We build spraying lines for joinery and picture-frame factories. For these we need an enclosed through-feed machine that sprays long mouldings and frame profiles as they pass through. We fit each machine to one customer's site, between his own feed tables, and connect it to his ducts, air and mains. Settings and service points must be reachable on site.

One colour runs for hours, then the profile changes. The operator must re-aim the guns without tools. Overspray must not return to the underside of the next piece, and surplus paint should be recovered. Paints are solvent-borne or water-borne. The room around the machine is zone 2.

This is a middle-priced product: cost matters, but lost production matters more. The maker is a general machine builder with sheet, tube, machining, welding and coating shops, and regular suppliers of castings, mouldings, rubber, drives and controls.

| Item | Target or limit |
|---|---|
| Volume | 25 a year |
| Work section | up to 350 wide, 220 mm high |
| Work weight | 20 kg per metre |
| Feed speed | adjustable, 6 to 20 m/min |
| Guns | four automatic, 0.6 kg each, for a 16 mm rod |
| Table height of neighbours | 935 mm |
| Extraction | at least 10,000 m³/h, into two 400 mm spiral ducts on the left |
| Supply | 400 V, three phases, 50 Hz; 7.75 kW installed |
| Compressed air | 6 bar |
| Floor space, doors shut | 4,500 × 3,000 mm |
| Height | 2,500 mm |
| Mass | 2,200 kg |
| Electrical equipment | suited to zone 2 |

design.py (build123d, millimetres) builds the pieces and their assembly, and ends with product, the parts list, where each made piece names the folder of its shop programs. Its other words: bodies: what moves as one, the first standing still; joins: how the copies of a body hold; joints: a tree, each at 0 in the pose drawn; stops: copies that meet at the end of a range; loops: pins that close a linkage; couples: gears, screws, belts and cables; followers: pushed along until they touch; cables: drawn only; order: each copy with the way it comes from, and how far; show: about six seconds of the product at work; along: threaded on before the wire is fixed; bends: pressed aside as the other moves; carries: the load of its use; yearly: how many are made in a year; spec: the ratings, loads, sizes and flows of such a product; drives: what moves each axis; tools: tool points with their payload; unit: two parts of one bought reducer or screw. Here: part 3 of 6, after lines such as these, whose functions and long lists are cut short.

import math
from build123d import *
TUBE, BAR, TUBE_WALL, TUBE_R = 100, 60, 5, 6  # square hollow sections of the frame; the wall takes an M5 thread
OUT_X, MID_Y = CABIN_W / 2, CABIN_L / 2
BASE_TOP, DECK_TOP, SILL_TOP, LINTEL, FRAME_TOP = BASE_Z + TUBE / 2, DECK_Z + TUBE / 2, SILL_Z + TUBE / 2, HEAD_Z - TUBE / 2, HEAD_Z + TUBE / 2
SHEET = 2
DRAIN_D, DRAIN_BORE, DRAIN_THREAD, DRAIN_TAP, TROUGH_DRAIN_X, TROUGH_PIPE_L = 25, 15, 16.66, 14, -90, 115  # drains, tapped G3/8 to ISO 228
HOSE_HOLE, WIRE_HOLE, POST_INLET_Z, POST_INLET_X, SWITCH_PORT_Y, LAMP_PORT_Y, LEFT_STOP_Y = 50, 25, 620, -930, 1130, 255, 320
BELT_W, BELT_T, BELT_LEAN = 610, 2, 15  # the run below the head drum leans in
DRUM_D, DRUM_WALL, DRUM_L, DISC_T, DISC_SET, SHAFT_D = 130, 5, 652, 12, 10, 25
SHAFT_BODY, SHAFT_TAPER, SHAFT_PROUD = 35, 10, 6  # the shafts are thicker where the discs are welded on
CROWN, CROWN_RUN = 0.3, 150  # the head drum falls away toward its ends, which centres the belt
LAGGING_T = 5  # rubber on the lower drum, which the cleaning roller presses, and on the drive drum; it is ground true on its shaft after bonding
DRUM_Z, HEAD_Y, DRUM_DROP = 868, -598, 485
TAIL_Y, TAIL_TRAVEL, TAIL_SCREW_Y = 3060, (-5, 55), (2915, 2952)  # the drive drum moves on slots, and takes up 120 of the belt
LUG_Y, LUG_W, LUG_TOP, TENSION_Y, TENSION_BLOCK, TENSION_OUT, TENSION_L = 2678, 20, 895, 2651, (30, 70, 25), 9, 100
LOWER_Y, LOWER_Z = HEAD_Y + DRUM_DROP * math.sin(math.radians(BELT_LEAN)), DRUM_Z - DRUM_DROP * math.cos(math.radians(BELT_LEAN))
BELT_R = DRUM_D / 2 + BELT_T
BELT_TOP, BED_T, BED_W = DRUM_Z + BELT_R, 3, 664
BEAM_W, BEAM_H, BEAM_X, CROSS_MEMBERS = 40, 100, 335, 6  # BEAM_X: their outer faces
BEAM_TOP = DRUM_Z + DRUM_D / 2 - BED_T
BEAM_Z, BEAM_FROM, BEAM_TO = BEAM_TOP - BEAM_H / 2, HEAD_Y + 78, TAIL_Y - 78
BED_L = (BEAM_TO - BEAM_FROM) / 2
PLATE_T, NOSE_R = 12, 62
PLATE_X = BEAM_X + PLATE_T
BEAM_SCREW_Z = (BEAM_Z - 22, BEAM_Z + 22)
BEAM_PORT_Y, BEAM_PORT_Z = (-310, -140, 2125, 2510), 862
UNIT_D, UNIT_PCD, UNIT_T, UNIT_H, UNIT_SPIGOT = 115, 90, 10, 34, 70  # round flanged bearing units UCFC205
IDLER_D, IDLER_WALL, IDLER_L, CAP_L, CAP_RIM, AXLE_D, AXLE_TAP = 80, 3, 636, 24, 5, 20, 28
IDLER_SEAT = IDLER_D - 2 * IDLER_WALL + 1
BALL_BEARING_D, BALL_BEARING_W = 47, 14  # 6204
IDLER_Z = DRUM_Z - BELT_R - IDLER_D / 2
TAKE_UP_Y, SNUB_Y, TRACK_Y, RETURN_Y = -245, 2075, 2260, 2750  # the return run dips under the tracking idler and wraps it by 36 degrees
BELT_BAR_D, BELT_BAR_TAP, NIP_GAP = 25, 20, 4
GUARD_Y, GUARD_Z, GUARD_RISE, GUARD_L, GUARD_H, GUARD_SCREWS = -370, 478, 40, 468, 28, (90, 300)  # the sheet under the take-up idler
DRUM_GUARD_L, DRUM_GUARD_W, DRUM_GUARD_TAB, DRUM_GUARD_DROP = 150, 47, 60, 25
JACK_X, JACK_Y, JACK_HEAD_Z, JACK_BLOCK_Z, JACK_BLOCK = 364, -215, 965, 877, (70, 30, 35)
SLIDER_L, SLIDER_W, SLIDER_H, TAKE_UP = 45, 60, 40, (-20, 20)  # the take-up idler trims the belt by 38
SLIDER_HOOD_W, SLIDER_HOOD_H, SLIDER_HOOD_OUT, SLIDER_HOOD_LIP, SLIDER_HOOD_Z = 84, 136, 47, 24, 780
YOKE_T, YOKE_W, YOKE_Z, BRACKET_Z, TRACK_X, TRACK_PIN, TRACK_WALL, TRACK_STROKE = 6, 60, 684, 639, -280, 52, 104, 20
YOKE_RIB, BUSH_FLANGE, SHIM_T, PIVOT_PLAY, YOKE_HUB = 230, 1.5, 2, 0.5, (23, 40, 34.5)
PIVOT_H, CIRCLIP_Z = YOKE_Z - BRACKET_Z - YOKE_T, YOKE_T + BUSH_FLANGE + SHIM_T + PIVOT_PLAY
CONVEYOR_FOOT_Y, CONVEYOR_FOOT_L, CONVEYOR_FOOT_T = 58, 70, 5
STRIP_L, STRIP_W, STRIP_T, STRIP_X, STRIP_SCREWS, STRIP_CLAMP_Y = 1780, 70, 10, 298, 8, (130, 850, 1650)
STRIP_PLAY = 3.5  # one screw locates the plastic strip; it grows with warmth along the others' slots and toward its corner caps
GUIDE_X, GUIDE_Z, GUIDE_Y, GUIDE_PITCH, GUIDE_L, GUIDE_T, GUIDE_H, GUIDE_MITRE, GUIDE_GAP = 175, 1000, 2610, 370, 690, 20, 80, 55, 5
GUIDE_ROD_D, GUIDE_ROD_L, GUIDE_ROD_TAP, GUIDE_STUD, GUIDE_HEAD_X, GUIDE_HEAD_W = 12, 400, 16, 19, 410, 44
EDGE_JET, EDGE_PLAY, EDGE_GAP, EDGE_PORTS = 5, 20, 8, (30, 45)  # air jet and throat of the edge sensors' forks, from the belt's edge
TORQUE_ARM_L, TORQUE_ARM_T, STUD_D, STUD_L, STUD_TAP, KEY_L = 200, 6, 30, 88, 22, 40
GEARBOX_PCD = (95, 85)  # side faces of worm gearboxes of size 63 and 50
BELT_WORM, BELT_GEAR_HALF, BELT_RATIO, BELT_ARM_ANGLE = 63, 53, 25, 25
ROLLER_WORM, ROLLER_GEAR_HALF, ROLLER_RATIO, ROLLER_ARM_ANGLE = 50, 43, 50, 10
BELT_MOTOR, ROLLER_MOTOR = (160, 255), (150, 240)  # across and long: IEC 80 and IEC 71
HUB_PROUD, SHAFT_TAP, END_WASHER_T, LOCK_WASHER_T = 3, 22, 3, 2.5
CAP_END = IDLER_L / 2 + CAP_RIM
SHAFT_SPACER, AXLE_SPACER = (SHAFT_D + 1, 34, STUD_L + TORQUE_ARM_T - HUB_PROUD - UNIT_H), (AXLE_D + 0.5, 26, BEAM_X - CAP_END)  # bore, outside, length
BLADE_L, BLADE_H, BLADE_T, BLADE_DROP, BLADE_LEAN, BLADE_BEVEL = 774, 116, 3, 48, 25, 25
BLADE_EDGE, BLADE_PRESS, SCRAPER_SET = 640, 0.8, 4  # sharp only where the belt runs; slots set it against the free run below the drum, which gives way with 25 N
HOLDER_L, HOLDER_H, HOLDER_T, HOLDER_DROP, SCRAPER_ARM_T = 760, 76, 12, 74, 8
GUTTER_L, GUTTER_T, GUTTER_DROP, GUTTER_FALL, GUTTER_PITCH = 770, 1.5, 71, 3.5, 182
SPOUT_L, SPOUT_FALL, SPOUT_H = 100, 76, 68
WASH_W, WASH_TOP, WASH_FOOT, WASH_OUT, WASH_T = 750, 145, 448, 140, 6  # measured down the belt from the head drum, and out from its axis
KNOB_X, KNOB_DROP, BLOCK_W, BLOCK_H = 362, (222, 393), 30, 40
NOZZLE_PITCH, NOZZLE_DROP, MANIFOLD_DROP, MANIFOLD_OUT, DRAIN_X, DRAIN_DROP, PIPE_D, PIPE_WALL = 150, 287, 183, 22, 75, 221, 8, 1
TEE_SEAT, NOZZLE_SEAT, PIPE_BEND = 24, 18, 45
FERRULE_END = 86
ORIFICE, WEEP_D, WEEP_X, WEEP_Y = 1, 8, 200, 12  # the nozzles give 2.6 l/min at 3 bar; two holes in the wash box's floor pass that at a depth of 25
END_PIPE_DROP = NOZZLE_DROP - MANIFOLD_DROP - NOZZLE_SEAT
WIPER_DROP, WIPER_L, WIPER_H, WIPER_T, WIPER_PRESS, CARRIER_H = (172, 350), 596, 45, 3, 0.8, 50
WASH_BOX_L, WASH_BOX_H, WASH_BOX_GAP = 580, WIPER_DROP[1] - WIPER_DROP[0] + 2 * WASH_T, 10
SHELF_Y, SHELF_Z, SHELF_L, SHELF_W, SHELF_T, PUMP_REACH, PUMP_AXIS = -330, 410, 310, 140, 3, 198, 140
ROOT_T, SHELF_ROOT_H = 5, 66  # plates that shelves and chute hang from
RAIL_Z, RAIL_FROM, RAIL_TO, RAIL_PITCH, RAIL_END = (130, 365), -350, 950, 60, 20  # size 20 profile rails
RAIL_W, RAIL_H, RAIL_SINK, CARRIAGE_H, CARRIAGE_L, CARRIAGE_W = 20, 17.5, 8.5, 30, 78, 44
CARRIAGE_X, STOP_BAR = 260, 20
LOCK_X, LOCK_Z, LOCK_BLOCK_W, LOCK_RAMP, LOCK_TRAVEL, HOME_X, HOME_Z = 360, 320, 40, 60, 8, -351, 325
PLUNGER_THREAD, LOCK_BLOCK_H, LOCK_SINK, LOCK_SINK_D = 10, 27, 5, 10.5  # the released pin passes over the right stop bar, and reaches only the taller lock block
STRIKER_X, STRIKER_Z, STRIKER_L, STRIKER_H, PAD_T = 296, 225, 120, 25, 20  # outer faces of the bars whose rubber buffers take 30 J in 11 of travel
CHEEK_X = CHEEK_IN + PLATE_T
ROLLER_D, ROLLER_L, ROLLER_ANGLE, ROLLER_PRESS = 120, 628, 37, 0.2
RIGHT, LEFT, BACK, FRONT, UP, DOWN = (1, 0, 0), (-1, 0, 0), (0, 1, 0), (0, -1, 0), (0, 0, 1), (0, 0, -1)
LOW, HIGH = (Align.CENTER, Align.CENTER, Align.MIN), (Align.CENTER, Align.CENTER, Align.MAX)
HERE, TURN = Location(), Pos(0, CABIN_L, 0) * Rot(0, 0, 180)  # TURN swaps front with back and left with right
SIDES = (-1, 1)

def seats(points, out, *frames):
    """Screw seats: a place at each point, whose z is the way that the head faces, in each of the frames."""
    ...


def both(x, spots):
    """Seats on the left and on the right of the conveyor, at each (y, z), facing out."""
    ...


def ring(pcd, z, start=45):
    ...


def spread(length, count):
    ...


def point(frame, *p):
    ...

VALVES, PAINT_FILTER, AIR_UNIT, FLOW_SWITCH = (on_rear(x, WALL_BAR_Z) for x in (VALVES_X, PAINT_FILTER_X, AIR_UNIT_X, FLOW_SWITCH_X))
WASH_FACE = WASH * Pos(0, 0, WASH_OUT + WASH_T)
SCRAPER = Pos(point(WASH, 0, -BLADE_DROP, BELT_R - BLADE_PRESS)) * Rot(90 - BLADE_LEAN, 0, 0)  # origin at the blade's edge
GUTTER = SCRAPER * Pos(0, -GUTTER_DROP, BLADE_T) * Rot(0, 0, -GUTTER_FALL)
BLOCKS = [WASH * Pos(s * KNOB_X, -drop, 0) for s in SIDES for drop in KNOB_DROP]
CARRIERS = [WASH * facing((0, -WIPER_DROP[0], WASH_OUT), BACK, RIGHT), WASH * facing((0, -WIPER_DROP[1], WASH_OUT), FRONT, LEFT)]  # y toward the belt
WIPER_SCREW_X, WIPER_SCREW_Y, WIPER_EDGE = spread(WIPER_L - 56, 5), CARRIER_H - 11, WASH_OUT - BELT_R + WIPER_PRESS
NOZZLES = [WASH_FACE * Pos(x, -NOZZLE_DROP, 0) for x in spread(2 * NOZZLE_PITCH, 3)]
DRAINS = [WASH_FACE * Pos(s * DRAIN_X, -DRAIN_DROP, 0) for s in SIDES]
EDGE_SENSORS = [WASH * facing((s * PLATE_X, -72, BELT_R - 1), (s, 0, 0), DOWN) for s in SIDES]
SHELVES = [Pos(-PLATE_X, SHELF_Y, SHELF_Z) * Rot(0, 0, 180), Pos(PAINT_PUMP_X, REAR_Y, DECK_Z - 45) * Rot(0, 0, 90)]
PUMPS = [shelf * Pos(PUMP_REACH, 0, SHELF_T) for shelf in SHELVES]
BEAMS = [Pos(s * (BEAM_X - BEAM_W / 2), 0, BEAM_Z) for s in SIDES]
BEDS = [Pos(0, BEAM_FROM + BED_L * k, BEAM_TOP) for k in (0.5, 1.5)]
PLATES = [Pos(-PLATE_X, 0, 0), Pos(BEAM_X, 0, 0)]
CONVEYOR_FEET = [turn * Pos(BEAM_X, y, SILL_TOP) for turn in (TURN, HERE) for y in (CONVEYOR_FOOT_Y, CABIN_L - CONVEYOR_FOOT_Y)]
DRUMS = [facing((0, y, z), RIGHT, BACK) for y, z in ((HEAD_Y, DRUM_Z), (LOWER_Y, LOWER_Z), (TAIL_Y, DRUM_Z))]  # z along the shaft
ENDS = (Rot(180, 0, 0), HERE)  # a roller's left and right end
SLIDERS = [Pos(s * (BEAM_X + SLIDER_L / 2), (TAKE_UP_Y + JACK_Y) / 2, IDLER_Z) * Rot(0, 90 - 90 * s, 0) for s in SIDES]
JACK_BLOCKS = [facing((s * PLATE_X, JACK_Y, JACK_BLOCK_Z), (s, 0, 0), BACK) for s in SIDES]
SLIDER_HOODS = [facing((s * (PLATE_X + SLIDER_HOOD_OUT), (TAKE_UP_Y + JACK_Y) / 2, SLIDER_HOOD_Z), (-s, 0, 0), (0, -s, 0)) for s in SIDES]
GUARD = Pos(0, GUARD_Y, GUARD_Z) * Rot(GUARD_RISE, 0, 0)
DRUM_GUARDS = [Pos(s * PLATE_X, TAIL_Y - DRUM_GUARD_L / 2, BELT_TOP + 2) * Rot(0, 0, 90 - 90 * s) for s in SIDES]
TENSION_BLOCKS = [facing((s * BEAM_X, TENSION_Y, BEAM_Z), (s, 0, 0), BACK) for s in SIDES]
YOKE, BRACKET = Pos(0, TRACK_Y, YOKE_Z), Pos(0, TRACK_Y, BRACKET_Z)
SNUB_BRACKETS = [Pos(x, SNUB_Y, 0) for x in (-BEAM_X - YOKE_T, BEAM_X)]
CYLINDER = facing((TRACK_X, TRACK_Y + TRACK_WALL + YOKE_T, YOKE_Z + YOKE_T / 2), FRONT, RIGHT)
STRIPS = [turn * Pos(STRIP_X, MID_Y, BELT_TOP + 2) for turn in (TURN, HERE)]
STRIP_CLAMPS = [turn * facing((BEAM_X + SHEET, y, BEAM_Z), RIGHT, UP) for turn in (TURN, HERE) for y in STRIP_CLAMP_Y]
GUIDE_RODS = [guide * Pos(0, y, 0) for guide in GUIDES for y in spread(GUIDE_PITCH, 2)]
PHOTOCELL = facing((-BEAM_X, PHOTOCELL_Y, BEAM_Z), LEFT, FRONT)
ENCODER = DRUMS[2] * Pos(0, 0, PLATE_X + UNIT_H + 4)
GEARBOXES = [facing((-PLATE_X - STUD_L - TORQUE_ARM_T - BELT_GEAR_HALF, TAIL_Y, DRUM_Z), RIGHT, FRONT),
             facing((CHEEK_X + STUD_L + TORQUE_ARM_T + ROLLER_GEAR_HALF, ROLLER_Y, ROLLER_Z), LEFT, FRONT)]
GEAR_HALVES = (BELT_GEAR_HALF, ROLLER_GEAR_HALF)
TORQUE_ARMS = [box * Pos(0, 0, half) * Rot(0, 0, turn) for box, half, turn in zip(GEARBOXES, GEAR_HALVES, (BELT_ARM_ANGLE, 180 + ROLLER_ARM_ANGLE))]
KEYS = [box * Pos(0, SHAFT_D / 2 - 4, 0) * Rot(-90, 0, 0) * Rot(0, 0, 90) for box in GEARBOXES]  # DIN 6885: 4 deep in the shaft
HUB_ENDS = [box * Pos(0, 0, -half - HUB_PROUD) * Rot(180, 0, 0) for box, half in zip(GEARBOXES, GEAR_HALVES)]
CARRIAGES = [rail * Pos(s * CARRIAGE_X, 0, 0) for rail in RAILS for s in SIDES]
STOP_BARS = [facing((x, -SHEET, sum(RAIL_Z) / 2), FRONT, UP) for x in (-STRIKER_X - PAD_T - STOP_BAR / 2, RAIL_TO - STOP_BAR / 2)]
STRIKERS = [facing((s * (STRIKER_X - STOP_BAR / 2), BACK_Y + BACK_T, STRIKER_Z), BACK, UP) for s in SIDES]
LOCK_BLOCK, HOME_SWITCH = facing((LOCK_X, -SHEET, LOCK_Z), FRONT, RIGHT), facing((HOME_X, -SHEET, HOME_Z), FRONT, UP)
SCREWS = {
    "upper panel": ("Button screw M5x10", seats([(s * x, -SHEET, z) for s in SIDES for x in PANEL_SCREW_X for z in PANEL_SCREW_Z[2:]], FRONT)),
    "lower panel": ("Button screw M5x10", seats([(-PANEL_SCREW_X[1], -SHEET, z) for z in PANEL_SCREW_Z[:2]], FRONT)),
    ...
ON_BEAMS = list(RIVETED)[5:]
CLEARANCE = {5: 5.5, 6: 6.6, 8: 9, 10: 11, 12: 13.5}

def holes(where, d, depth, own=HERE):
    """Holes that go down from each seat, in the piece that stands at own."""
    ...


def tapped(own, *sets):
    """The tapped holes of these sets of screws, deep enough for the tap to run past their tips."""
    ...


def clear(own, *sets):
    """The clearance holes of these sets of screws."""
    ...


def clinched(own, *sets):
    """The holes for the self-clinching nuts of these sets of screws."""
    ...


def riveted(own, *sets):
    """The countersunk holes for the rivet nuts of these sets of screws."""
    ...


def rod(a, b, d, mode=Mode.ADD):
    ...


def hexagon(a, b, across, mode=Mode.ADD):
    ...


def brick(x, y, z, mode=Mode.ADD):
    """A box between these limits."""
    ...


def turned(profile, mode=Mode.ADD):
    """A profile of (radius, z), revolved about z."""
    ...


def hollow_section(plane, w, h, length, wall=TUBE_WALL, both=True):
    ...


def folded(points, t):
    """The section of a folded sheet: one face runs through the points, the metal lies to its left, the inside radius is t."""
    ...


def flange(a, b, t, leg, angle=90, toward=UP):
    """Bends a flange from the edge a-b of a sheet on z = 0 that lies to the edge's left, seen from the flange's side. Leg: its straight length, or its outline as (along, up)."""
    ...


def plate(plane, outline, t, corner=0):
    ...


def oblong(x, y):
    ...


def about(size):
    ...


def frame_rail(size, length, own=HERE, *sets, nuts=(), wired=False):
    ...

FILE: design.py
def make_flow_switch():
    with BuildPart() as part:  # it feels the drop across the fans' inlet rings: 615 Pa at 3000 m3/h each, none when the duct is blocked; it is set to 400
        Box(106, 24, 5, align=LOW)
        Cylinder(38, 55, align=LOW)
        clear(FLOW_SWITCH, "wall units")
    return part.part


def make_paint_filter():
    with BuildPart() as part:  # filter bowl under a fluid regulator with four outlets
        Box(120, 40, 5, align=LOW)
        Box(76, 50, 70, align=LOW)
        rod((0, -25, 38), (0, -150, 38), 48)
        rod((0, 0, 70), (0, 0, 105), 34)
        clear(PAINT_FILTER, "wall units")
    return part.part


def make_air_service_unit():
    with BuildPart() as part:
        Box(130, 40, 5, align=LOW)
        Box(90, 56, 70, align=LOW)
        rod((0, -28, 38), (0, -140, 38), 52)
        rod((0, 28, 38), (0, 85, 38), 42)
        rod((0, 0, 70), (0, 0, 84), 44)
        holes(seats([(-45, 0, 38)], LEFT), 20.96, 14)  # air inlet G1/2
        clear(AIR_UNIT, "wall units")
    return part.part


# ------------------------------------------------------------------ conveyor
def conveyor_beam(k):
    with BuildPart() as part:
        hollow_section(Plane.XZ.offset(-BEAM_TO), BEAM_W, BEAM_H, BEAM_TO - BEAM_FROM, both=False)
        tapped(BEAMS[k], "bed", "photocell")
        riveted(BEAMS[k], *ON_BEAMS)
        holes(both(BEAM_X, [(y, BEAM_PORT_Z) for y in BEAM_PORT_Y]), WIRE_HOLE, 2 * TUBE_WALL, BEAMS[k])
    return part.part


def make_left_beam():
    return conveyor_beam(0)


def make_right_beam():
    return conveyor_beam(1)


def make_cross_member():
    return frame_rail(BAR, 2 * (BEAM_X - BEAM_W))


def make_slider_bed():
    with BuildPart() as part:
        plate(Plane.XY, oblong(about(BED_W), about(BED_L - 1)), BED_T, 3)
        clear(BEDS[0], "bed")
    return part.part


def make_head_plate():
    with BuildPart() as part:
        with BuildSketch(Plane.YZ):
            SlotCenterPoint(((HEAD_Y + LOWER_Y) / 2, (DRUM_Z + LOWER_Z) / 2), (HEAD_Y, DRUM_Z), 2 * NOSE_R)
            Polygon((HEAD_Y, BEAM_TOP), (LOWER_Y, SHELF_Z - 15), (-240, SHELF_Z - 15), (-130, 560), (-130, 660), (-10, 800), (-10, BEAM_TOP), align=None)
            with Locations(((TAKE_UP_Y + JACK_Y) / 2, IDLER_Z + sum(TAKE_UP) / 2)):
                Rectangle(SLIDER_W + 0.6, SLIDER_H + TAKE_UP[1] - TAKE_UP[0], mode=Mode.SUBTRACT)
            with Locations((HEAD_Y, DRUM_Z), (LOWER_Y, LOWER_Z)):
                Circle(UNIT_SPIGOT / 2 + 0.2, mode=Mode.SUBTRACT)
            with Locations(*[(y, BEAM_PORT_Z) for y in BEAM_PORT_Y[:2]]):
                Circle(WIRE_HOLE / 2 + 4, mode=Mode.SUBTRACT)
        extrude(amount=PLATE_T)
        clear(PLATES[0], "head plate", "backing bar", "guard")
        tapped(PLATES[0], "bearing unit", "jack block", "edge sensor", "scraper arm", "block", "shelf", "slider hood")
        holes(SCREWS["stop button"][1][6:8], 5, 4 + PLATE_T, PLATES[0])  # M5
    return part.part


def make_tail_plate():
    first, last = TAIL_SCREW_Y[0] - TAIL_TRAVEL[1], TAIL_SCREW_Y[1] - TAIL_TRAVEL[0]
    front, under = first - 17, BEAM_Z - 36
    with BuildPart() as part:
        with BuildSketch(Plane.YZ):
            with Locations((TAIL_Y, DRUM_Z)):
                Circle(NOSE_R)
            Polygon((front, BEAM_TOP), (front, under), (LUG_Y + LUG_W, under), (LUG_Y + LUG_W, LUG_TOP), (LUG_Y, LUG_TOP), (LUG_Y, IDLER_Z - 26),
                    (TAIL_Y - 130, IDLER_Z - 26), (TAIL_Y, DRUM_Z - NOSE_R + 6), (TAIL_Y, BEAM_TOP), align=None)
            with Locations((TAIL_Y, DRUM_Z)):
                Circle(UNIT_SPIGOT / 2 + 0.2, mode=Mode.SUBTRACT)
            with Locations(*[((first + last) / 2, z) for z in BEAM_SCREW_Z]):
                SlotCenterToCenter(last - first, CLEARANCE[8], mode=Mode.SUBTRACT)
        extrude(amount=PLATE_T)
        clear(PLATES[0], "return axle", "stud to plate", "nip bar")
        tapped(PLATES[0], "bearing unit", "drum guard")
        tapped(PLATES[1], "encoder")
        holes(SCREWS["stop button"][1][8:], 5, 4 + PLATE_T, PLATES[0])  # M5
    return part.part


def make_tension_block():
    with BuildPart() as part:
        Box(*TENSION_BLOCK, align=LOW)
        clear(TENSION_BLOCKS[1], "tension block")
        tapped(TENSION_BLOCKS[1], "tension")
    return part.part


def make_drum_guard():
    y = DRUM_GUARD_TAB / 2
    with BuildPart() as part:  # it covers the gap between bed and drive drum beside the belt
        plate(Plane.XY, oblong((-DRUM_GUARD_W, -SHEET), about(DRUM_GUARD_L)), SHEET)
        flange((-SHEET, y), (-SHEET, -y), SHEET, DRUM_GUARD_DROP - SHEET, toward=DOWN)
        clear(DRUM_GUARDS[1], "drum guard")
    return part.part


def make_take_up_guard():
    x = BEAM_X - 2 * SHEET
    with BuildPart() as part:  # it runs from 5 off the rising belt to the sill
        plate(Plane.XY, oblong((-x, x), (0, GUARD_L)), SHEET)
        flange((x, 0), (x, GUARD_L), SHEET, GUARD_H - 2 * SHEET)
        flange((-x, GUARD_L), (-x, 0), SHEET, GUARD_H - 2 * SHEET)
        clinched(GUARD, "guard")
    return part.part


def make_slider_hood():
    x, lip, out, foot = SLIDER_HOOD_W / 2, SLIDER_HOOD_W / 2 + SLIDER_HOOD_LIP, SLIDER_HOOD_OUT - SHEET, 2 * SHEET - SLIDER_HOOD_H / 2
    with BuildPart() as part:
        with BuildSketch(Plane.XZ.offset(-foot)):
            add(folded([(-lip, out), (-x, out), (-x, 0), (x, 0), (x, out), (lip, out)], SHEET))
        extrude(amount=foot - SLIDER_HOOD_H / 2)
        flange((2 * SHEET - x, foot), (x - 2 * SHEET, foot), SHEET, out - 2 * SHEET)
        clear(SLIDER_HOODS[0], "slider hood")
    return part.part


def make_conveyor_foot():
    with BuildPart() as part:
        with BuildSketch(Plane.XZ):
            add(folded([(0, BEAM_Z - SILL_TOP + 18), (0, 0), (47, 0)], CONVEYOR_FOOT_T))
        extrude(amount=CONVEYOR_FOOT_L / 2, both=True)
        clear(CONVEYOR_FEET[0], "foot to beam", "foot to sill")
    return part.part


def tube_profile(d, wall, length, crown=0):
    r, z = d / 2, length / 2
    half = [(r, z - CROWN_RUN)] * bool(crown) + [(r - crown, z - 0.5), (r - crown - 0.5, z), (r - wall, z)]
    return [(u, -v) for u, v in reversed(half)] + half


def make_drum_shell():
    with BuildPart() as part:
        turned(tube_profile(DRUM_D, DRUM_WALL, DRUM_L, CROWN))
    return part.part


def make_lagged_shell():
    with BuildPart() as part:
        turned(tube_profile(DRUM_D - 2 * LAGGING_T, DRUM_WALL, DRUM_L))
    return part.part


def make_lagging():
    return sleeve(DRUM_D - 2 * LAGGING_T + 0.1, DRUM_D, DRUM_L)


def end_disc(d):
    with BuildPart() as part:
        Cylinder(d / 2 - DRUM_WALL - 0.2, DISC_T, align=HIGH)
        Hole(SHAFT_BODY / 2 + 0.15)
        with Locations((0.29 * d, 0, 0)):
            Hole(6)  # vent
    return part.part


def make_drum_disc():
    return end_disc(DRUM_D)


def make_lagged_disc():
    return end_disc(DRUM_D - 2 * LAGGING_T)


def shaft_ends(k=None):
    """The ends of a plain drum shaft, of the drive shaft (0) and of the cleaning roller's shaft (1)."""
    if k is None:
        return about(2 * (PLATE_X + UNIT_H + 2))
    hub = point(HUB_ENDS[k], 0, 0, -1).X
    return (hub, PLATE_X + UNIT_H + 48) if k == 0 else (-CHEEK_X - UNIT_H - 2, hub)


def shaft_profile(k=None):
    (a, b), r, body = shaft_ends(k), SHAFT_D / 2, (ROLLER_L if k == 1 else DRUM_L) / 2 - DISC_SET + SHAFT_PROUD
    return [(0, a), (r - 1, a), (r, a + 1), (r, -body - SHAFT_TAPER), (SHAFT_BODY / 2, -body), (SHAFT_BODY / 2, body), (r, body + SHAFT_TAPER), (r, b - 1), (r - 1, b), (0, b)]


def shaft(k, own=HERE):
    with BuildPart() as part:
        turned(shaft_profile(k))
        if k is not None:
            with BuildSketch(Plane(own.inverse() * KEYS[k])):
                SlotOverall(KEY_L, 8)
            extrude(amount=8, mode=Mode.SUBTRACT)
            holes([HUB_ENDS[k] * Pos(0, 0, -1)], 8, SHAFT_TAP, own)  # M8
    return part.part


def make_drum_shaft():
    return shaft(None)


def make_drive_shaft():
    return shaft(0, DRUMS[2])


def make_bearing_housing():
    with BuildPart() as part:
        turned([(17.1, -6), (UNIT_SPIGOT / 2 - 0.5, -6), (UNIT_SPIGOT / 2, -5.5), (UNIT_SPIGOT / 2, 0), (UNIT_D / 2, 0), (UNIT_D / 2, UNIT_T - 1), (UNIT_D / 2 - 1, UNIT_T), (33, UNIT_T), (31, 24), (26, 24), (26, 22), (17.1, 22)])
        holes(seats(ring(UNIT_PCD, UNIT_T), UP), 12, UNIT_T)
        rod((-30, 0, 17), (-41, 0, 17), 7)  # grease nipple
    return part.part


def make_bearing_ring():
    with BuildPart() as part:
        turned([(SHAFT_D / 2, 1), (17, 1), (17, UNIT_H - 0.5), (16.5, UNIT_H), (SHAFT_D / 2, UNIT_H)])
        rod((10, 0, UNIT_H - 4.5), (20, 0, UNIT_H - 4.5), 6, Mode.SUBTRACT)
    return part.part


def belt_face(out):
    """The region inside the belt's inner face, grown by out. It wraps the drums and the tracking idler, and the other idlers the other way."""
    drum, inside, outside = DRUM_D / 2, IDLER_D / 2, -IDLER_D / 2 - BELT_T
    idlers = [(complex(y, IDLER_Z), r) for y, r in ((TAKE_UP_Y, outside), (SNUB_Y, outside), (TRACK_Y, inside), (RETURN_Y, outside))]
    wheels = [(complex(HEAD_Y, DRUM_Z), drum), (complex(LOWER_Y, LOWER_Z), drum), *idlers, (complex(TAIL_Y, DRUM_Z), drum)]
    runs = []
    for (a, ra), (b, rb) in zip(wheels, wheels[1:] + wheels[:1]):
        lean = (ra - rb) / abs(b - a)
        along = (b - a) / abs(b - a) * complex(math.sqrt(1 - lean**2), lean)
        runs.append([(z.real, z.imag) for z in (a - 1j * along * (ra + out), b - 1j * along * (rb + out), along)])
    with BuildSketch() as face:
        with BuildLine():
            for (start, end, along), (onward, _, _) in zip(runs, runs[1:] + runs[:1]):
                Line(start, end)
                TangentArc(end, onward, tangent=along)
        make_face()
    return face.sketch


def make_belt():
    with BuildPart() as part:
        with BuildSketch(Plane.YZ):
            add(belt_face(BELT_T))
            add(belt_face(0), mode=Mode.SUBTRACT)
        extrude(amount=BELT_W / 2, both=True)
    return part.part


def make_belt_bar():
    with BuildPart() as part:
        Cylinder(BELT_BAR_D / 2, 2 * BEAM_X)
        holes([end * Pos(0, 0, BEAM_X) for end in ENDS], 6, BELT_BAR_TAP)  # M6
    return part.part


def idler_shell_profile():
    r, z, bore, seat = IDLER_D / 2, IDLER_L / 2, IDLER_D / 2 - IDLER_WALL, IDLER_SEAT / 2
    half = [(r, z), (seat + 0.5, z), (seat, z - 0.5), (seat, z - CAP_L), (bore, z - CAP_L)]
    return half + [(u, -v) for u, v in reversed(half)]


def make_idler_shell():
    with BuildPart() as part:
        turned(idler_shell_profile())
    return part.part


def idler_cap_profile():
    seat, race = IDLER_SEAT / 2 + 0.03, BALL_BEARING_D / 2 - 0.01  # 0.06 tight in the shell, 0.02 tight on the bearing
    return [(20.5, -CAP_L), (seat - 1, -CAP_L), (seat, 1 - CAP_L), (seat, -CAP_RIM), (IDLER_D / 2 - 0.5, -CAP_RIM), (IDLER_D / 2 - 0.5, 0),
            (race + 0.5, 0), (race, -0.5), (race, -BALL_BEARING_W), (20.5, -BALL_BEARING_W)]


def make_idler_cap():
    with BuildPart() as part:
        turned(idler_cap_profile())
    return part.part


def idler_axle_profile():
    r, shoulder = AXLE_D / 2, CAP_END - BALL_BEARING_W
    half = [(SHAFT_D / 2, shoulder), (r, shoulder), (r, BEAM_X - 1), (r - 1, BEAM_X), (0, BEAM_X)]
    return half + [(u, -v) for u, v in reversed(half)]


def make_idler_axle():
    with BuildPart() as part:
        turned(idler_axle_profile())
        holes([end * Pos(0, 0, BEAM_X) for end in ENDS], 10, AXLE_TAP)  # M10
    return part.part


def sleeve_profile(bore, d, length):
    return [(bore / 2, 0), (d / 2, 0), (d / 2, length), (bore / 2, length)]


def sleeve(bore, d, length):
    with BuildPart() as part:
        turned(sleeve_profile(bore, d, length))
    return part.part


def make_axle_spacer():
    return sleeve(*AXLE_SPACER)


def make_shaft_spacer():
    return sleeve(*SHAFT_SPACER)


def make_ball_bearing_inner():
    return sleeve(AXLE_D, 28.6, BALL_BEARING_W)


def make_ball_bearing_outer():
    return sleeve(28.7, BALL_BEARING_D, BALL_BEARING_W)


def make_take_up_slider():
    with BuildPart() as part:
        Box(SLIDER_L, SLIDER_W, SLIDER_H)
        clear(SLIDERS[1], "take-up axle")
        tapped(SLIDERS[1], "jack")
    return part.part


def make_jack_block():
    with BuildPart() as part:
        Box(*JACK_BLOCK, align=LOW)
        clear(JACK_BLOCKS[1], "jack block", "jack")
    return part.part


def make_snub_bracket():
    with BuildPart() as part:
        plate(Plane.YZ, oblong((-67, 28), (IDLER_Z - 24, BEAM_SCREW_Z[1] + 16)), YOKE_T, 8)
        clear(SNUB_BRACKETS[1], "snub bracket", "snub axle", "snub bar")
    return part.part


def make_tracking_bracket():
    x, y, front = BEAM_X - YOKE_T, TRACK_WALL - YOKE_T, TRACK_PIN
    with BuildPart() as part:
        plate(Plane.XY, [(-x, y), (-x, front), (-50, -40), (50, -40), (x, front), (x, y)], YOKE_T)
        leg = BEAM_SCREW_Z[1] + 16 - BRACKET_Z - 2 * YOKE_T
        flange((x, front), (x, y), YOKE_T, leg)
        flange((-x, y), (-x, front), YOKE_T, leg)
        flange((42 - TRACK_X, y), (TRACK_X - 42, y), YOKE_T, 74)  # it carries the cylinder and stiffens the plate
        clear(BRACKET, "tracking bracket", "cylinder")
        holes([CYLINDER * Pos(0, 0, YOKE_T)], 30, YOKE_T, BRACKET)
        Hole(8.25)
    return part.part


def tracking_pivot_profile():
    collar, top = PIVOT_H - YOKE_HUB[2] - BUSH_FLANGE, PIVOT_H + CIRCLIP_Z
    return [(0, -YOKE_T), (8, -YOKE_T), (8, 0), (25, 0), (25, collar), (9.97, collar), (9.97, top), (9.5, top), (9.5, top + 1.3), (9.97, top + 1.3), (9.97, top + 3), (9.5, top + 3.5), (0, top + 3.5)]


def make_tracking_pivot():
    with BuildPart() as part:
        turned(tracking_pivot_profile())
    return part.part


def make_pivot_bush():
    with BuildPart() as part:
        turned([(10, 0), (11.5, 0), (11.5, YOKE_T), (15, YOKE_T), (15, YOKE_T + BUSH_FLANGE), (10, YOKE_T + BUSH_FLANGE)])  # one in the yoke and one in its hub, 36 apart, take the idler's tilt
    return part.part


def make_yoke_hub():
    return sleeve(*YOKE_HUB)


def make_support_washer():
    return sleeve(20.1, 28, SHIM_T)


def make_circlip():
    with BuildPart() as part:  # DIN 471, 20 x 1.2
        with BuildSketch():
            with Locations((0, 0.5)):
                Circle(11.6)
            with Locations((0, -10.5)):
                RectangleRounded(11.6, 5, 1)
            Circle(9.5, mode=Mode.SUBTRACT)
            Rectangle(3.6, 14, align=(Align.CENTER, Align.MAX), mode=Mode.SUBTRACT)
            with Locations((-3.8, -10.9), (3.8, -10.9)):
                Circle(1, mode=Mode.SUBTRACT)
        extrude(amount=1.2)
    return part.part


def make_tracking_yoke():
    x, y = BEAM_X - YOKE_T, YOKE_W / 2
    with BuildPart() as part:
        with BuildSketch():
            Rectangle(2 * x, YOKE_W)
            with Locations((TRACK_X, TRACK_PIN / 2)):
                RectangleRounded(44, TRACK_PIN + 30, 8)
            with Locations((TRACK_X, TRACK_PIN)):
                SlotOverall(18, 10.2, mode=Mode.SUBTRACT)
            Circle(11.5, mode=Mode.SUBTRACT)
        extrude(amount=YOKE_T)
        leg = IDLER_Z + 22 - YOKE_Z - 2 * YOKE_T
        ear = [(0, 0), (YOKE_W, 0), (YOKE_W, leg), (-42, leg), (-42, leg - 40), (0, 20)]
        flange((x, -y), (x, y), YOKE_T, ear)
        flange((-x, y), (-x, -y), YOKE_T, [(YOKE_W - u, v) for u, v in reversed(ear)])
        for s in SIDES:
            flange((-s * YOKE_RIB, s * y), (s * YOKE_RIB, s * y), YOKE_T, 26, toward=DOWN)
        clear(YOKE, "tracking axle", "yoke bar")
    return part.part


def make_cylinder_body():
    with BuildPart() as part:
        Box(64, 64, 66, align=HIGH)
        chamfer(part.edges().filter_by(Axis.Z), 4)
        rod((0, 0, -12), (0, 0, -12 - 12 - TRACK_STROKE), 50.1, Mode.SUBTRACT)
        rod((0, 0, 0), (0, 0, -12), 16.1, Mode.SUBTRACT)
        tapped(CYLINDER, "cylinder")
    return part.part


def make_cylinder_rod():
    pin = TRACK_WALL + YOKE_T - TRACK_PIN
    with BuildPart() as part:  # piston, rod and clevis with the hole for its pin
        rod((0, 0, -12 - TRACK_STROKE / 2), (0, 0, -24 - TRACK_STROKE / 2), 50)
        rod((0, 0, -24), (0, 0, pin - 36), 16)
        brick(about(20), about(20), (pin - 38, pin + 10))
        brick(about(20), about(10), (pin - 20, pin + 10), Mode.SUBTRACT)
        rod((0, -10, pin), (0, 10, pin), 10.1, Mode.SUBTRACT)
    return part.part


def make_clevis_pin():
    with BuildPart() as part:
        turned([(0, -12), (5, -12), (5, 10), (7, 10), (7, 12), (0, 12)])
    return part.part


def make_edge_strip():
    with BuildPart() as part:
        Box(STRIP_W, STRIP_L - 2 * STRIP_PLAY, STRIP_T, align=LOW)
        tapped(STRIPS[1], "strip")
    return part.part


def make_edge_cover():
    x, top = BEAM_X + SHEET - STRIP_X, STRIP_T + SHEET
    sliding = [(0, seat.position.Y - MID_Y) for k, seat in enumerate(SCREWS["strip"][1][STRIP_SCREWS:]) if k != STRIP_SCREWS // 2]
    with BuildPart() as part:
        with BuildSketch(Plane.XZ):
            add(folded([(x, BEAM_Z - BEAM_H / 2 - BELT_TOP - 2), (x, top), (8 - STRIP_W / 2, top)], SHEET))
        extrude(amount=STRIP_L / 2, both=True)
        with BuildSketch(Plane.XY.offset(STRIP_T)):
            with Locations(*sliding):
                SlotCenterToCenter(2 * STRIP_PLAY, CLEARANCE[5], rotation=90)
        extrude(amount=SHEET, mode=Mode.SUBTRACT)
        clear(STRIPS[1], "strip", "strip clamp")
    return part.part


def make_corner_cap():
    top = STRIP_T + SHEET
    with BuildPart() as part:
        plate(Plane.YZ.offset(-15), [(0, 0), (0, top), (20, top), (20, top + 5), (-5, top + 5), (-5, 0)], 30)
        fillet(part.edges().filter_by(Axis.X).group_by(Axis.Z)[-1], 3)
    return part.part


def make_strip_clamp():
    with BuildPart() as part:
        plate(Plane.XY, oblong(about(BEAM_H - 6), about(28)), 6, 4)
        clear(STRIP_CLAMPS[0], "strip clamp")
    return part.part


def make_guide_bracket():
    foot, head = BEAM_Z - GUIDE_Z, about(GUIDE_HEAD_W)
    left, right = GUIDE_HEAD_X + head[0], GUIDE_HEAD_X + head[1]
    with BuildPart() as part:
        brick((BEAM_X, BEAM_X + 12), about(76), (foot - 30, foot + 30))
        plate(Plane.XZ.offset(-17), [(BEAM_X + 6, foot - 28), (BEAM_X + 45, foot - 22), (right, foot + 40), (right, 22), (left, 22), (left, foot + 52), (BEAM_X + 6, foot + 28)], 34, 4)
        rod((left, 0, 0), (right, 0, 0), GUIDE_ROD_D + 0.1, Mode.SUBTRACT)
        rod((GUIDE_HEAD_X, 0, 0), (GUIDE_HEAD_X, 0, 22), 8, Mode.SUBTRACT)  # M8
        clear(GUIDE_RODS[0], "guide bracket")
    return part.part


def star_knob(d, height, lobes, thread, stud):
    with BuildPart() as part:
        with BuildSketch(Plane.XY.offset(height / 2)) as star:
            Circle(d / 2)
            with PolarLocations(d * 0.6, lobes):
                Circle(d * 0.15, mode=Mode.SUBTRACT)
            fillet(star.vertices(), d * 0.06)
        extrude(amount=height / 2)
        turned([(0, 0), (d, 0), (d, height / 2), (d / 2, height * 0.85), (d * 0.36, height), (0, height)], Mode.INTERSECT)
        turned([(0, -stud), (thread / 2 - 0.6, -stud), (thread / 2, 0.6 - stud), (thread / 2, 0), (d * 0.18, 0), (d * 0.22, height / 2), (0, height / 2)])
    return part.part


def make_guide_knob():
    return star_knob(40, 26, 7, 8, 20)


def guide_rod_profile():
    r = GUIDE_ROD_D / 2
    return [(0, -GUIDE_STUD), (3.2, -GUIDE_STUD), (4, 0.8 - GUIDE_STUD), (4, -3), (3, -3), (3, 0), (r, 0), (r, GUIDE_ROD_L), (0, GUIDE_ROD_L)]


def make_guide_rod():
    with BuildPart() as part:
        turned(guide_rod_profile())
        holes([Pos(0, 0, GUIDE_ROD_L)], 6, GUIDE_ROD_TAP)  # M6
    return part.part


def make_guide_rail():
    with BuildPart() as part:
        y, lead = GUIDE_L / 2, GUIDE_T / 2 * math.tan(math.radians(GUIDE_MITRE))
        plate(Plane.XY.offset(BELT_TOP + GUIDE_GAP - GUIDE_Z), [(0, lead - y), (GUIDE_T, -lead - y), (GUIDE_T, y + lead), (0, y - lead)], GUIDE_H)
        holes(seats([(GUIDE_T, y, 0) for y in spread(GUIDE_PITCH, 2)], RIGHT), 8, GUIDE_T)  # M8
    return part.part


def make_photocell():
    with BuildPart() as part:
        brick(about(24), (-32, 84), (0, 3))
        brick(about(24), (56, 84), (0, 36))
        clear(PHOTOCELL, "photocell")
    return part.part


def make_encoder_body():
    with BuildPart() as part:
        turned([(17.1, 0), (36, 0), (36, 30), (34, 32), (17.1, 32)])
        brick((-64, -30), about(18), (0, 2))  # torque tether
        brick((-64, -62), about(18), (-UNIT_H - 4, 2))
        brick((-88, -62), about(18), (-UNIT_H - 4, -UNIT_H - 2))
        clear(ENCODER, "encoder")
    return part.part


def make_encoder_hub():
    with BuildPart() as part:
        turned(sleeve_profile(SHAFT_D, 34, 42))
        holes(SCREWS["encoder hub"][1], 6, 8, ENCODER)
    return part.part


def make_edge_sensor():
    edge = BELT_W / 2 - PLATE_X
    with BuildPart() as part:  # a jet blows across its fork, until the belt's edge cuts it off
        brick((-10, 66), about(16), (0, 20))
        brick((-10, 3), about(16), (edge + EDGE_PLAY, 0))
        brick(about(20), about(16), (edge, edge + EDGE_PLAY + 8))
        brick(about(EDGE_GAP), about(16), (edge, edge + EDGE_PLAY), Mode.SUBTRACT)
        rod((-8, 0, edge + EDGE_JET), (8, 0, edge + EDGE_JET), 2, Mode.SUBTRACT)
        for x in EDGE_PORTS:  # supply and signal
            rod((x, 0, 20), (x, 0, 32), 9)
        clear(EDGE_SENSORS[0], "edge sensor")
    return part.part


# ------------------------------------------------------------------ worm gearmotors
def gear_case(k, worm):
    r, half = 1.2 * worm, GEAR_HALVES[k]
    with BuildPart() as part:
        brick((-r, worm + 28), about(2 * r), about(2 * half - 12))
        fillet(part.edges().filter_by(Axis.Z), 14)
        Cylinder(GEARBOX_PCD[k] / 2 + 11, 2 * half)
        with Locations(*[(x, y, z) for x in (12 - r, worm + 22) for y in (12 - r, r - 12) for z in about(2 * half - 20)]):
            Box(22, 22, 16)  # corner lugs
        with Locations(*[(worm + 20, 0, z) for z in spread(42, 6)]):
            Box(36, 2 * r - 14, 3.5)  # cooling ribs
        rod((worm, r - 2, 0), (worm, r + 12, 0), 62)
        rod((worm, r + 12, 0), (worm, r + 20, 0), 2 * worm + 5)
        rod((worm + 20, -8, 29), (worm + 36, -8, 29), 11)  # oil plug
        Cylinder(worm - 12, 30, mode=Mode.SUBTRACT)
        Cylinder(20.1, 2 * half, mode=Mode.SUBTRACT)
        rod((worm, 10 - r, 0), (worm, r + 20, 0), 24.2, Mode.SUBTRACT)
        tapped(GEARBOXES[k], "torque arm")
    return part.part


def worm_wheel(k, worm):
    with BuildPart() as part:
        Cylinder(20, 2 * (GEAR_HALVES[k] + HUB_PROUD))
        Cylinder(worm - 12.5, 29.6)
        Hole(SHAFT_D / 2)
        brick(about(8), (0, SHAFT_D / 2 + 3.3), about(200), Mode.SUBTRACT)  # keyway DIN 6885
    return part.part

def motor_housing(d, length, flange_d):
    r, cowl = d / 2, length - 62
    with BuildPart() as part:
        turned([(0, 0), (flange_d / 2, 0), (flange_d / 2, 8), (r - 22, 12), (r - 12, 22), (r - 12, cowl), (r, cowl), (r, length - 22), (r - 22, length), (0, length)])
        with Locations((0, 0, 42)):
            with PolarLocations(r - 7, 40):
                Box(13, 3, cowl - 42, align=LOW)  # fins
        with Locations(*[Rot(0, 0, a) * Pos(r - 8, 0, z) for a in (-36, 36) for z in (72, cowl - 40)]):
            Box(18, 16, 16)  # pads for feet
        brick((-r - 42, 14 - r), about(84), (60, 150))  # terminal box
        turned([(0, 0), (12.1, 0), (12.1, 40), (36, 40), (36, cowl - 20), (12.1, cowl - 20), (12.1, cowl + 8), (r - 8, cowl + 8), (r - 8, length - 26), (0, length - 26)], Mode.SUBTRACT)
        with BuildSketch(Plane.XY.offset(length)):  # air grille
            with GridLocations(14, 14, 5, 5):
                Rectangle(10, 10)
        extrude(amount=-3, mode=Mode.SUBTRACT)
    return part.part


def motor_rotor(d, length, worm):
    cowl = length - 62
    with BuildPart() as part:  # worm, shaft, cage and fan
        turned([(0, -2.4 * worm - 9.8), (12, -2.4 * worm - 9.8), (12, 40.2), (35.6, 40.2), (35.6, cowl - 20.2), (12, cowl - 20.2), (12, cowl + 12), (d / 2 - 14, cowl + 12), (d / 2 - 14, cowl + 15), (16, cowl + 15), (16, length - 30), (0, length - 30)])
    return part.part


def make_belt_gear_case():
    return gear_case(0, BELT_WORM)


def make_belt_worm_wheel():
    return worm_wheel(0, BELT_WORM)


def make_belt_motor():
    return motor_housing(*BELT_MOTOR, 120)


def make_belt_rotor():
    return motor_rotor(*BELT_MOTOR, BELT_WORM)


def make_roller_gear_case():
    return gear_case(1, ROLLER_WORM)


def make_roller_worm_wheel():
    return worm_wheel(1, ROLLER_WORM)


def make_roller_motor():
    return motor_housing(*ROLLER_MOTOR, 105)


def make_roller_rotor():
    return motor_rotor(*ROLLER_MOTOR, ROLLER_WORM)


def make_torque_arm():
    with BuildPart() as part:
        with BuildSketch():
            Circle(58)
            Polygon((10, -45), (TORQUE_ARM_L, -16), (TORQUE_ARM_L, 16), (10, 45), align=None)
            with Locations((TORQUE_ARM_L, 0)):
                Circle(18)
            Circle(24, mode=Mode.SUBTRACT)
        extrude(amount=TORQUE_ARM_T)
        for arm in TORQUE_ARMS:  # it fits both gearboxes
            clear(arm, "torque arm", "stud to arm")
    return part.part


def make_torque_stud():
    with BuildPart() as part:
        Cylinder(STUD_D / 2, STUD_L, align=LOW)
        holes([Pos(0, 0, STUD_L), Rot(180, 0, 0)], 10, STUD_TAP)  # M10
    return part.part


def make_key():
    with BuildPart() as part:
        with BuildSketch():
            SlotOverall(KEY_L, 8)
        extrude(amount=7)
    return part.part


def make_end_washer():
    return sleeve(9, 36, END_WASHER_T)


def make_lock_washer():
    return sleeve(8.7, 13.5, LOCK_WASHER_T)


# ------------------------------------------------------------------ scraper and washer
def make_scraper_blade():
    with BuildPart() as part:
        plate(Plane.XY, oblong(about(BLADE_L), (-BLADE_H, 0)), BLADE_T)
        with BuildSketch(Plane.YZ):
            Polygon((0, 0), (0, BLADE_T), (-BLADE_T / math.tan(math.radians(BLADE_BEVEL)), BLADE_T), align=None)
        extrude(amount=BLADE_EDGE / 2, both=True, mode=Mode.SUBTRACT)
        clear(SCRAPER, "gutter")
    return part.part


def make_blade_holder():
    with BuildPart() as part:
        plate(Plane.XY, oblong(about(HOLDER_L), (-HOLDER_DROP - HOLDER_H / 2, HOLDER_H / 2 - HOLDER_DROP)), -HOLDER_T)
        tapped(SCRAPER, "gutter")
    return part.part


def make_scraper_arm():
    seat = [point(SCRAPER, 0, y, -HOLDER_T) for y in (-56, -106)]
    with BuildPart() as part:
        plate(Plane.YZ, [(seat[0].Y, seat[0].Z), (seat[1].Y, seat[1].Z), (-548, 718), (-548, seat[0].Z + 6)], SCRAPER_ARM_T)
        with BuildSketch(Plane.YZ):
            with Locations(*[tuple(screw.position)[1:] for screw in SCREWS["scraper arm"][1][:2]]):
                SlotCenterToCenter(2 * SCRAPER_SET, CLEARANCE[8])
        extrude(amount=SCRAPER_ARM_T, mode=Mode.SUBTRACT)
    return part.part


def make_gutter():
    with BuildPart() as part:
        plate(Plane.XY, oblong(about(GUTTER_L), (-11, 10)), GUTTER_T)
        flange((GUTTER_L / 2, 10), (-GUTTER_L / 2, 10), GUTTER_T, 30, 45)
        clear(GUTTER, "gutter")
    return part.part


def make_spout():
    with BuildPart() as part:
        plate(Plane.XY, [(0, 0), (SPOUT_L, -SPOUT_FALL), (SPOUT_L, SPOUT_H - SPOUT_FALL), (0, SPOUT_H)], SHEET)
        flange((0.12 * SPOUT_L, -0.12 * SPOUT_FALL), (SPOUT_L, -SPOUT_FALL), SHEET, 20)
    return part.part


def make_cover_block():
    with BuildPart() as part:
        Box(BLOCK_W, BLOCK_H, WASH_OUT, align=LOW)
        holes([Pos(0, 0, WASH_OUT)], 10, 28)  # M10
        clear(BLOCKS[3], "block")
    return part.part


def make_wash_plate():
    with BuildPart() as part:
        with BuildSketch() as blank:
            Polygon(*oblong(about(WASH_W), (-WASH_FOOT, -WASH_TOP)), align=None)
            fillet(blank.vertices(), 8)
            with Locations(*[(s * WASH_W / 2, -KNOB_DROP[0] - 64) for s in SIDES]):
                RectangleRounded(66, 44, 6, mode=Mode.SUBTRACT)
            with Locations(*[(s * KNOB_X, -drop) for s in SIDES for drop in KNOB_DROP]):
                Circle(5.5, mode=Mode.SUBTRACT)
        extrude(amount=-WASH_T)
        tapped(WASH_FACE, "wash handle")
        holes(NOZZLES, 10, WASH_T, WASH_FACE)  # M10 x 1
        holes(DRAINS, 16, WASH_T, WASH_FACE)  # M16 x 1.5
    return part.part


def make_star_knob():
    return star_knob(63, 40, 8, 10, 25)


def make_wiper_carrier():
    with BuildPart() as part:
        plate(Plane.XY, oblong(about(WASH_BOX_L), (0, CARRIER_H)), WASH_T)
        tapped(CARRIERS[0], "wiper")
        with Locations(*[(s * WEEP_X, WEEP_Y, WASH_T) for s in SIDES]):  # the lower pair drains the box, the upper vents it
            Hole(WEEP_D / 2)
    return part.part


def make_wiper():
    with BuildPart() as part:
        with BuildSketch(Plane.XY.offset(WASH_T)):
            Polygon(*oblong(about(WIPER_L), (WIPER_EDGE - WIPER_H, WIPER_EDGE)), align=None)
            with Locations(*[(x, WIPER_SCREW_Y) for x in WIPER_SCREW_X]):  # it is set against the belt, and again as it wears
                SlotCenterToCenter(6, CLEARANCE[5], rotation=90, mode=Mode.SUBTRACT)
        extrude(amount=WIPER_T)
    return part.part


def make_wiper_bar():
    with BuildPart() as part:
        plate(Plane.XY.offset(WASH_T + WIPER_T), oblong(about(WIPER_L), (WIPER_SCREW_Y - 11, WIPER_SCREW_Y + 11)), WIPER_T, 2)
        clear(CARRIERS[0], "wiper")
    return part.part


def make_wash_box_end():
    with BuildPart() as part:
        plate(Plane.YZ.offset(-WIPER_T / 2), oblong(about(WASH_BOX_H), (WASH_BOX_GAP, WASH_OUT - BELT_R)), WIPER_T)
    return part.part


def make_end_seal():
    half = [(1, -WIPER_PRESS), (1, 6), (4, 7), (4, 20), (WIPER_T / 2, 20), (WIPER_T / 2, WASH_BOX_GAP)]
    with BuildPart() as part:  # it is pushed over the end plate's edge, and its lip lies on the belt
        plate(Plane.XZ.offset(-WASH_BOX_H / 2), half + [(-x, z) for x, z in reversed(half)], WASH_BOX_H)
    return part.part


def elbow_fitting(thread, across, out):
    """Stem, hexagon and ball of an elbow that screws into the wash plate."""
    rod((0, 0, -WASH_T - 5), (0, 0, 0), thread)
    hexagon((0, 0, 0), (0, 0, 7), across)
    rod((0, 0, 7), (0, 0, out), across - 3)
    with Locations((0, 0, out)):
        Sphere(across / 2 + 2)


def make_nozzle_elbow():
    with BuildPart() as part:
        elbow_fitting(10, 17, MANIFOLD_OUT)
        rod((0, 0, MANIFOLD_OUT), (0, 24, MANIFOLD_OUT), 13)
        hexagon((0, 22, MANIFOLD_OUT), (0, 38, MANIFOLD_OUT), 17)
        rod((0, NOZZLE_SEAT, MANIFOLD_OUT), (0, 38, MANIFOLD_OUT), PIPE_D, Mode.SUBTRACT)
        rod((0, 0, MANIFOLD_OUT), (0, 38, MANIFOLD_OUT), 5, Mode.SUBTRACT)
        rod((0, 0, -WASH_T - 3), (0, 0, MANIFOLD_OUT + 3), 4, Mode.SUBTRACT)
        rod((0, 0, -WASH_T - 5), (0, 0, 0), ORIFICE, Mode.SUBTRACT)
    return part.part


def make_drain_elbow():
    with BuildPart() as part:  # with its hose tail and clip
        elbow_fitting(16, 22, MANIFOLD_OUT)
        rod((0, 0, MANIFOLD_OUT), (0, -72, MANIFOLD_OUT), 21)
        hexagon((0, -22, MANIFOLD_OUT), (0, -42, MANIFOLD_OUT), 24)
        rod((0, -56, MANIFOLD_OUT), (0, -68, MANIFOLD_OUT), 27)
        rod((-14, -62, MANIFOLD_OUT + 14), (14, -62, MANIFOLD_OUT + 14), 8)
        rod((0, 0, MANIFOLD_OUT), (0, -72, MANIFOLD_OUT), 13, Mode.SUBTRACT)
        rod((0, 0, -WASH_T - 5), (0, 0, MANIFOLD_OUT + 3), 11, Mode.SUBTRACT)
    return part.part


def make_manifold_tee():
    with BuildPart() as part:
        for leg in map(Vector, (LEFT, RIGHT, FRONT)):
            rod((0, 0, 0), leg * 32, 15 if leg.X else 14)
            hexagon(leg * 30, leg * 46, 17)
        for leg in map(Vector, (LEFT, RIGHT, FRONT)):
            rod(leg * TEE_SEAT, leg * 46, PIPE_D, Mode.SUBTRACT)
            rod((0, 0, 0), leg * 46, 6 if leg.X else 5, Mode.SUBTRACT)
    return part.part


def make_hose_ferrule():
    with BuildPart() as part:  # its standpipe goes into the tee
        turned([(3, TEE_SEAT), (PIPE_D / 2, TEE_SEAT), (PIPE_D / 2, 52), (7, 52), (8.5, 55), (8.5, FERRULE_END), (3, FERRULE_END)])
    return part.part


def make_drop_pipe():
    return sleeve(PIPE_D - 2 * PIPE_WALL, PIPE_D, NOZZLE_DROP - MANIFOLD_DROP - TEE_SEAT - NOZZLE_SEAT)


def make_link_pipe():
    return sleeve(PIPE_D - 2 * PIPE_WALL, PIPE_D, NOZZLE_PITCH - 2 * TEE_SEAT)


def bent_tube(corners, radius, d, wall):
    with BuildPart() as part:
        with BuildLine() as path:
            FilletPolyline(*corners, radius=radius)
        with BuildSketch(Plane(corners[0], z_dir=Vector(corners[1]) - Vector(corners[0]))):
            Circle(d / 2)
            Circle(d / 2 - wall, mode=Mode.SUBTRACT)
        sweep(path=path.line)
    return part.part


def make_end_pipe():
    return bent_tube([(TEE_SEAT, 0, 0), (NOZZLE_PITCH, 0, 0), (NOZZLE_PITCH, -END_PIPE_DROP, 0)], PIPE_BEND, PIPE_D, PIPE_WALL)


def shelf_like(length, width, t, wall):
    """A floor along x with two side walls, welded to a root plate; wall is their outline from root to tip."""
    y, run = width / 2 - 2 * t, length - ROOT_T
    plate(Plane.XY, oblong((ROOT_T, length), (-y, y)), t)
    flange((ROOT_T, -y), (length, -y), t, [(run, 0), (0, 0), *wall])
    flange((length, y), (ROOT_T, y), t, [(0, 0), (run, 0), *[(run - u, v) for u, v in wall]])


def root_plate(width, height, own, name):
    with BuildPart() as part:
        plate(Plane.YZ, oblong(about(width), (0, height)), ROOT_T, 2)
        clear(own, name)
    return part.part


def make_pump_shelf():
    with BuildPart() as part:
        shelf_like(SHELF_L, SHELF_W, SHELF_T, [(0, 56), (120, 56), (SHELF_L - ROOT_T, 11)])
        clear(SHELVES[0], "pump")
    return part.part


def make_shelf_root():
    return root_plate(SHELF_W, SHELF_ROOT_H, SHELVES[0], "shelf")


def make_pump_body():
    with BuildPart() as part:  # feet, fluid covers and the two manifolds
        for s in SIDES:
            brick((s * 52, s * 78), about(108), (0, 16))
            rod((s * 65, 0, 8), (s * 65, 0, 226), 26)
            rod((s * 46, 0, PUMP_AXIS), (s * 58, 0, PUMP_AXIS), 140)
            rod((s * 58, 0, PUMP_AXIS), (s * 74, 0, PUMP_AXIS), 100)
            for y, z, _ in ring(122, 0) + ring(122, 0, 0)[::2]:
                hexagon((s * 58, y, PUMP_AXIS + z), (s * 64, y, PUMP_AXIS + z), 10)
        for z in (52, 226):
            rod((-84, 0, z), (84, 0, z), 29)
        rod((0, 0, 226), (0, 0, 245), 26)
        holes([Pos(0, 0, 245)], 16, 16)
        tapped(PUMPS[0], "pump")
    return part.part


def make_pump_air_motor():
    with BuildPart() as part:
        rod((-46, 0, PUMP_AXIS), (46, 0, PUMP_AXIS), 96)
        for s in SIDES:
            rod((s * 28, 0, PUMP_AXIS), (s * 46, 0, PUMP_AXIS), 140)
        brick(about(54), (0, 58), (PUMP_AXIS - 42, PUMP_AXIS + 42))
    return part.part


def make_pump_air_valve():
    with BuildPart() as part:
        brick(about(54), (58, 76), (PUMP_AXIS - 42, PUMP_AXIS + 42))
        fillet(part.edges().filter_by(Axis.Y), 8)
        for z in about(62):
            rod((14, 76, PUMP_AXIS + z), (14, 80, PUMP_AXIS + z), 10)
        holes(seats([(0, 76, PUMP_AXIS)], BACK), 12, 12)
    return part.part


def make_muffler():
    with BuildPart() as part:
        turned([(0, -10), (6, -10), (6, 0), (11, 0), (12, 4), (12, 50), (9, 54), (0, 54)])
    return part.part


def make_outlet_pipe():
    with BuildPart() as part:
        rod((0, 0, -12), (0, 0, 20), 16)
        rod((0, -20, 20), (0, 112, 20), 27)
        add(bent_tube([(0, 78, 20), (0, 78, 88), (0, 30, 88)], 24, 25, 5))
        holes(seats([(0, 112, 20)], BACK), 16, 14)
        holes(seats([(0, 30, 88)], FRONT), DRAIN_THREAD, 14)
    return part.part


def inline_valve(length, across, belly, stem):
    """A fitting along z with a male thread below z = 0 and a female one at its far end."""
    rod((0, 0, -10), (0, 0, 0), stem)
    hexagon((0, 0, 0), (0, 0, 14), across)
    rod((0, 0, 14), (0, 0, length - 14), belly)
    hexagon((0, 0, length - 14), (0, 0, length), across)
    holes([Pos(0, 0, length)], 16, 13)


def make_ball_valve():
    with BuildPart() as part:
        inline_valve(60, 26, 32, DRAIN_THREAD)
        rod((0, 0, 30), (0, 30, 30), 13)
        brick(about(8), (30, 34), (27, 33))  # flats of the spindle, and its nut
        hexagon((0, 34, 30), (0, 39, 30), 11)
    return part.part


def make_ball_valve_lever():
    with BuildPart() as part:
        plate(Plane.XY.offset(22), [(-10, 30), (18, 30), (32, 42), (95, 40), (95, 45), (30, 47), (16, 34), (-10, 34)], 16)
        brick(about(8), (30, 34), (27, 33), Mode.SUBTRACT)
    return part.part


def make_strainer():
    with BuildPart() as part:
        inline_valve(84, 32, 42, 16)
        for z in (26, 50):
            rod((0, 0, z), (0, 0, z + 8), 46)
    return part.part


def make_mini_valve():
    with BuildPart() as part:
        inline_valve(52, 21, 23, 16)
        rod((0, 0, 26), (0, 17, 26), 9)
        brick(about(4), (17, 31), (24, 28))  # square of the spindle, and its screw
        rod((0, 31, 26), (0, 33, 26), 7)
    return part.part


def make_mini_valve_handle():
    with BuildPart() as part:
        brick((-14, 14), (17, 31), (21, 31))
        fillet(part.edges().filter_by(Axis.Z), 3)
        brick(about(4), (17, 31), (24, 28), Mode.SUBTRACT)
    return part.part


# ------------------------------------------------------------------ sliding cleaning unit
def rail_section(play):
    w, waist = RAIL_W / 2 + play, 7.3 + play
    half = [(w, 0), (w, 8), (waist, 10), (waist, 12), (w, 14), (w, RAIL_H - 1 + play), (w - 1, RAIL_H + play)]
    return half + [(-y, z) for y, z in reversed(half)]


def make_slide_rail():
    with BuildPart() as part:
        plate(Plane.YZ.offset(RAIL_FROM), rail_section(0), RAIL_TO - RAIL_FROM)
        with Locations(*[(x, 0, RAIL_H) for x in range(RAIL_FROM + RAIL_END, RAIL_TO, RAIL_PITCH)]):
            CounterBoreHole(3, 4.75, RAIL_SINK)
    return part.part


def make_carriage():
    with BuildPart() as part:
        brick(about(51), about(CARRIAGE_W), (4.6, CARRIAGE_H))
        brick(about(CARRIAGE_L), about(CARRIAGE_W - 1), (4.6, CARRIAGE_H - 1))
        with BuildSketch(Plane.YZ):
            Polygon(*rail_section(0.04), align=None)
        extrude(amount=CARRIAGE_L, both=True, mode=Mode.SUBTRACT)
        tapped(CARRIAGES[0], "carriage")
    return part.part


def make_stop_bar():
    with BuildPart() as part:
        Box(RAIL_Z[1] - RAIL_Z[0] - RAIL_W - 2, STOP_BAR, STOP_BAR, align=LOW)
        clear(STOP_BARS[0], "stop bar")
    return part.part


def make_striker():
    with BuildPart() as part:
        Box(STRIKER_L, STOP_BAR, STRIKER_H, align=LOW)
        tapped(STRIKERS[0], "striker")
    return part.part


def make_stop_pad():
    with BuildPart() as part:
        Box(STRIKER_L - 20, STRIKER_H - 1, PAD_T, align=LOW)
    return part.part


def lock_block_outline():
    """The pin rides up the ramp and drops into the hole as the unit comes home."""
    return [(-16, 0), (12 + LOCK_BLOCK_H * math.tan(math.radians(LOCK_RAMP)), 0), (12, LOCK_BLOCK_H), (-16, LOCK_BLOCK_H)]


def make_lock_block():
    with BuildPart() as part:
        plate(Plane.XZ.offset(-LOCK_BLOCK_W / 2), lock_block_outline(), LOCK_BLOCK_W)
        Hole(4.5)
        clear(LOCK_BLOCK, "lock block")
        holes([seat * Pos(0, 0, LOCK_SINK) for seat in SCREWS["lock block"][1]], LOCK_SINK_D, LOCK_SINK, LOCK_BLOCK)  # the heads lie clear of the back plate
    return part.part


def make_home_switch():
    with BuildPart() as part:
        Box(46, 20, 22, align=LOW)
        Cylinder(9, 27, align=LOW)
        clear(HOME_SWITCH, "home switch")
    return part.part


def make_plunger_body():
    with BuildPart() as part:
        rod((0, 0, -PLUNGER_THREAD), (0, 0, 0), 16)
        hexagon((0, 0, 0), (0, 0, 8), 19)
        Hole(4.03)
        rod((0, 0, 2 - PLUNGER_THREAD), (0, 0, 5 - PLUNGER_THREAD + LOCK_TRAVEL), 11, Mode.SUBTRACT)  # room for the collar and its spring
    return part.part


def make_plunger_pin():
    tip, collar = -PLUNGER_THREAD - LOCK_TRAVEL, 2 - PLUNGER_THREAD
    with BuildPart() as part:
        turned([(0, tip), (3.5, tip), (4, tip + 0.5), (4, collar), (5.4, collar), (5.4, collar + 3), (4, collar + 3), (4, 8), (9, 8), (8, 24), (15.5, 28), (15.5, 35), (12, 37), (0, 37)])
    return part.part
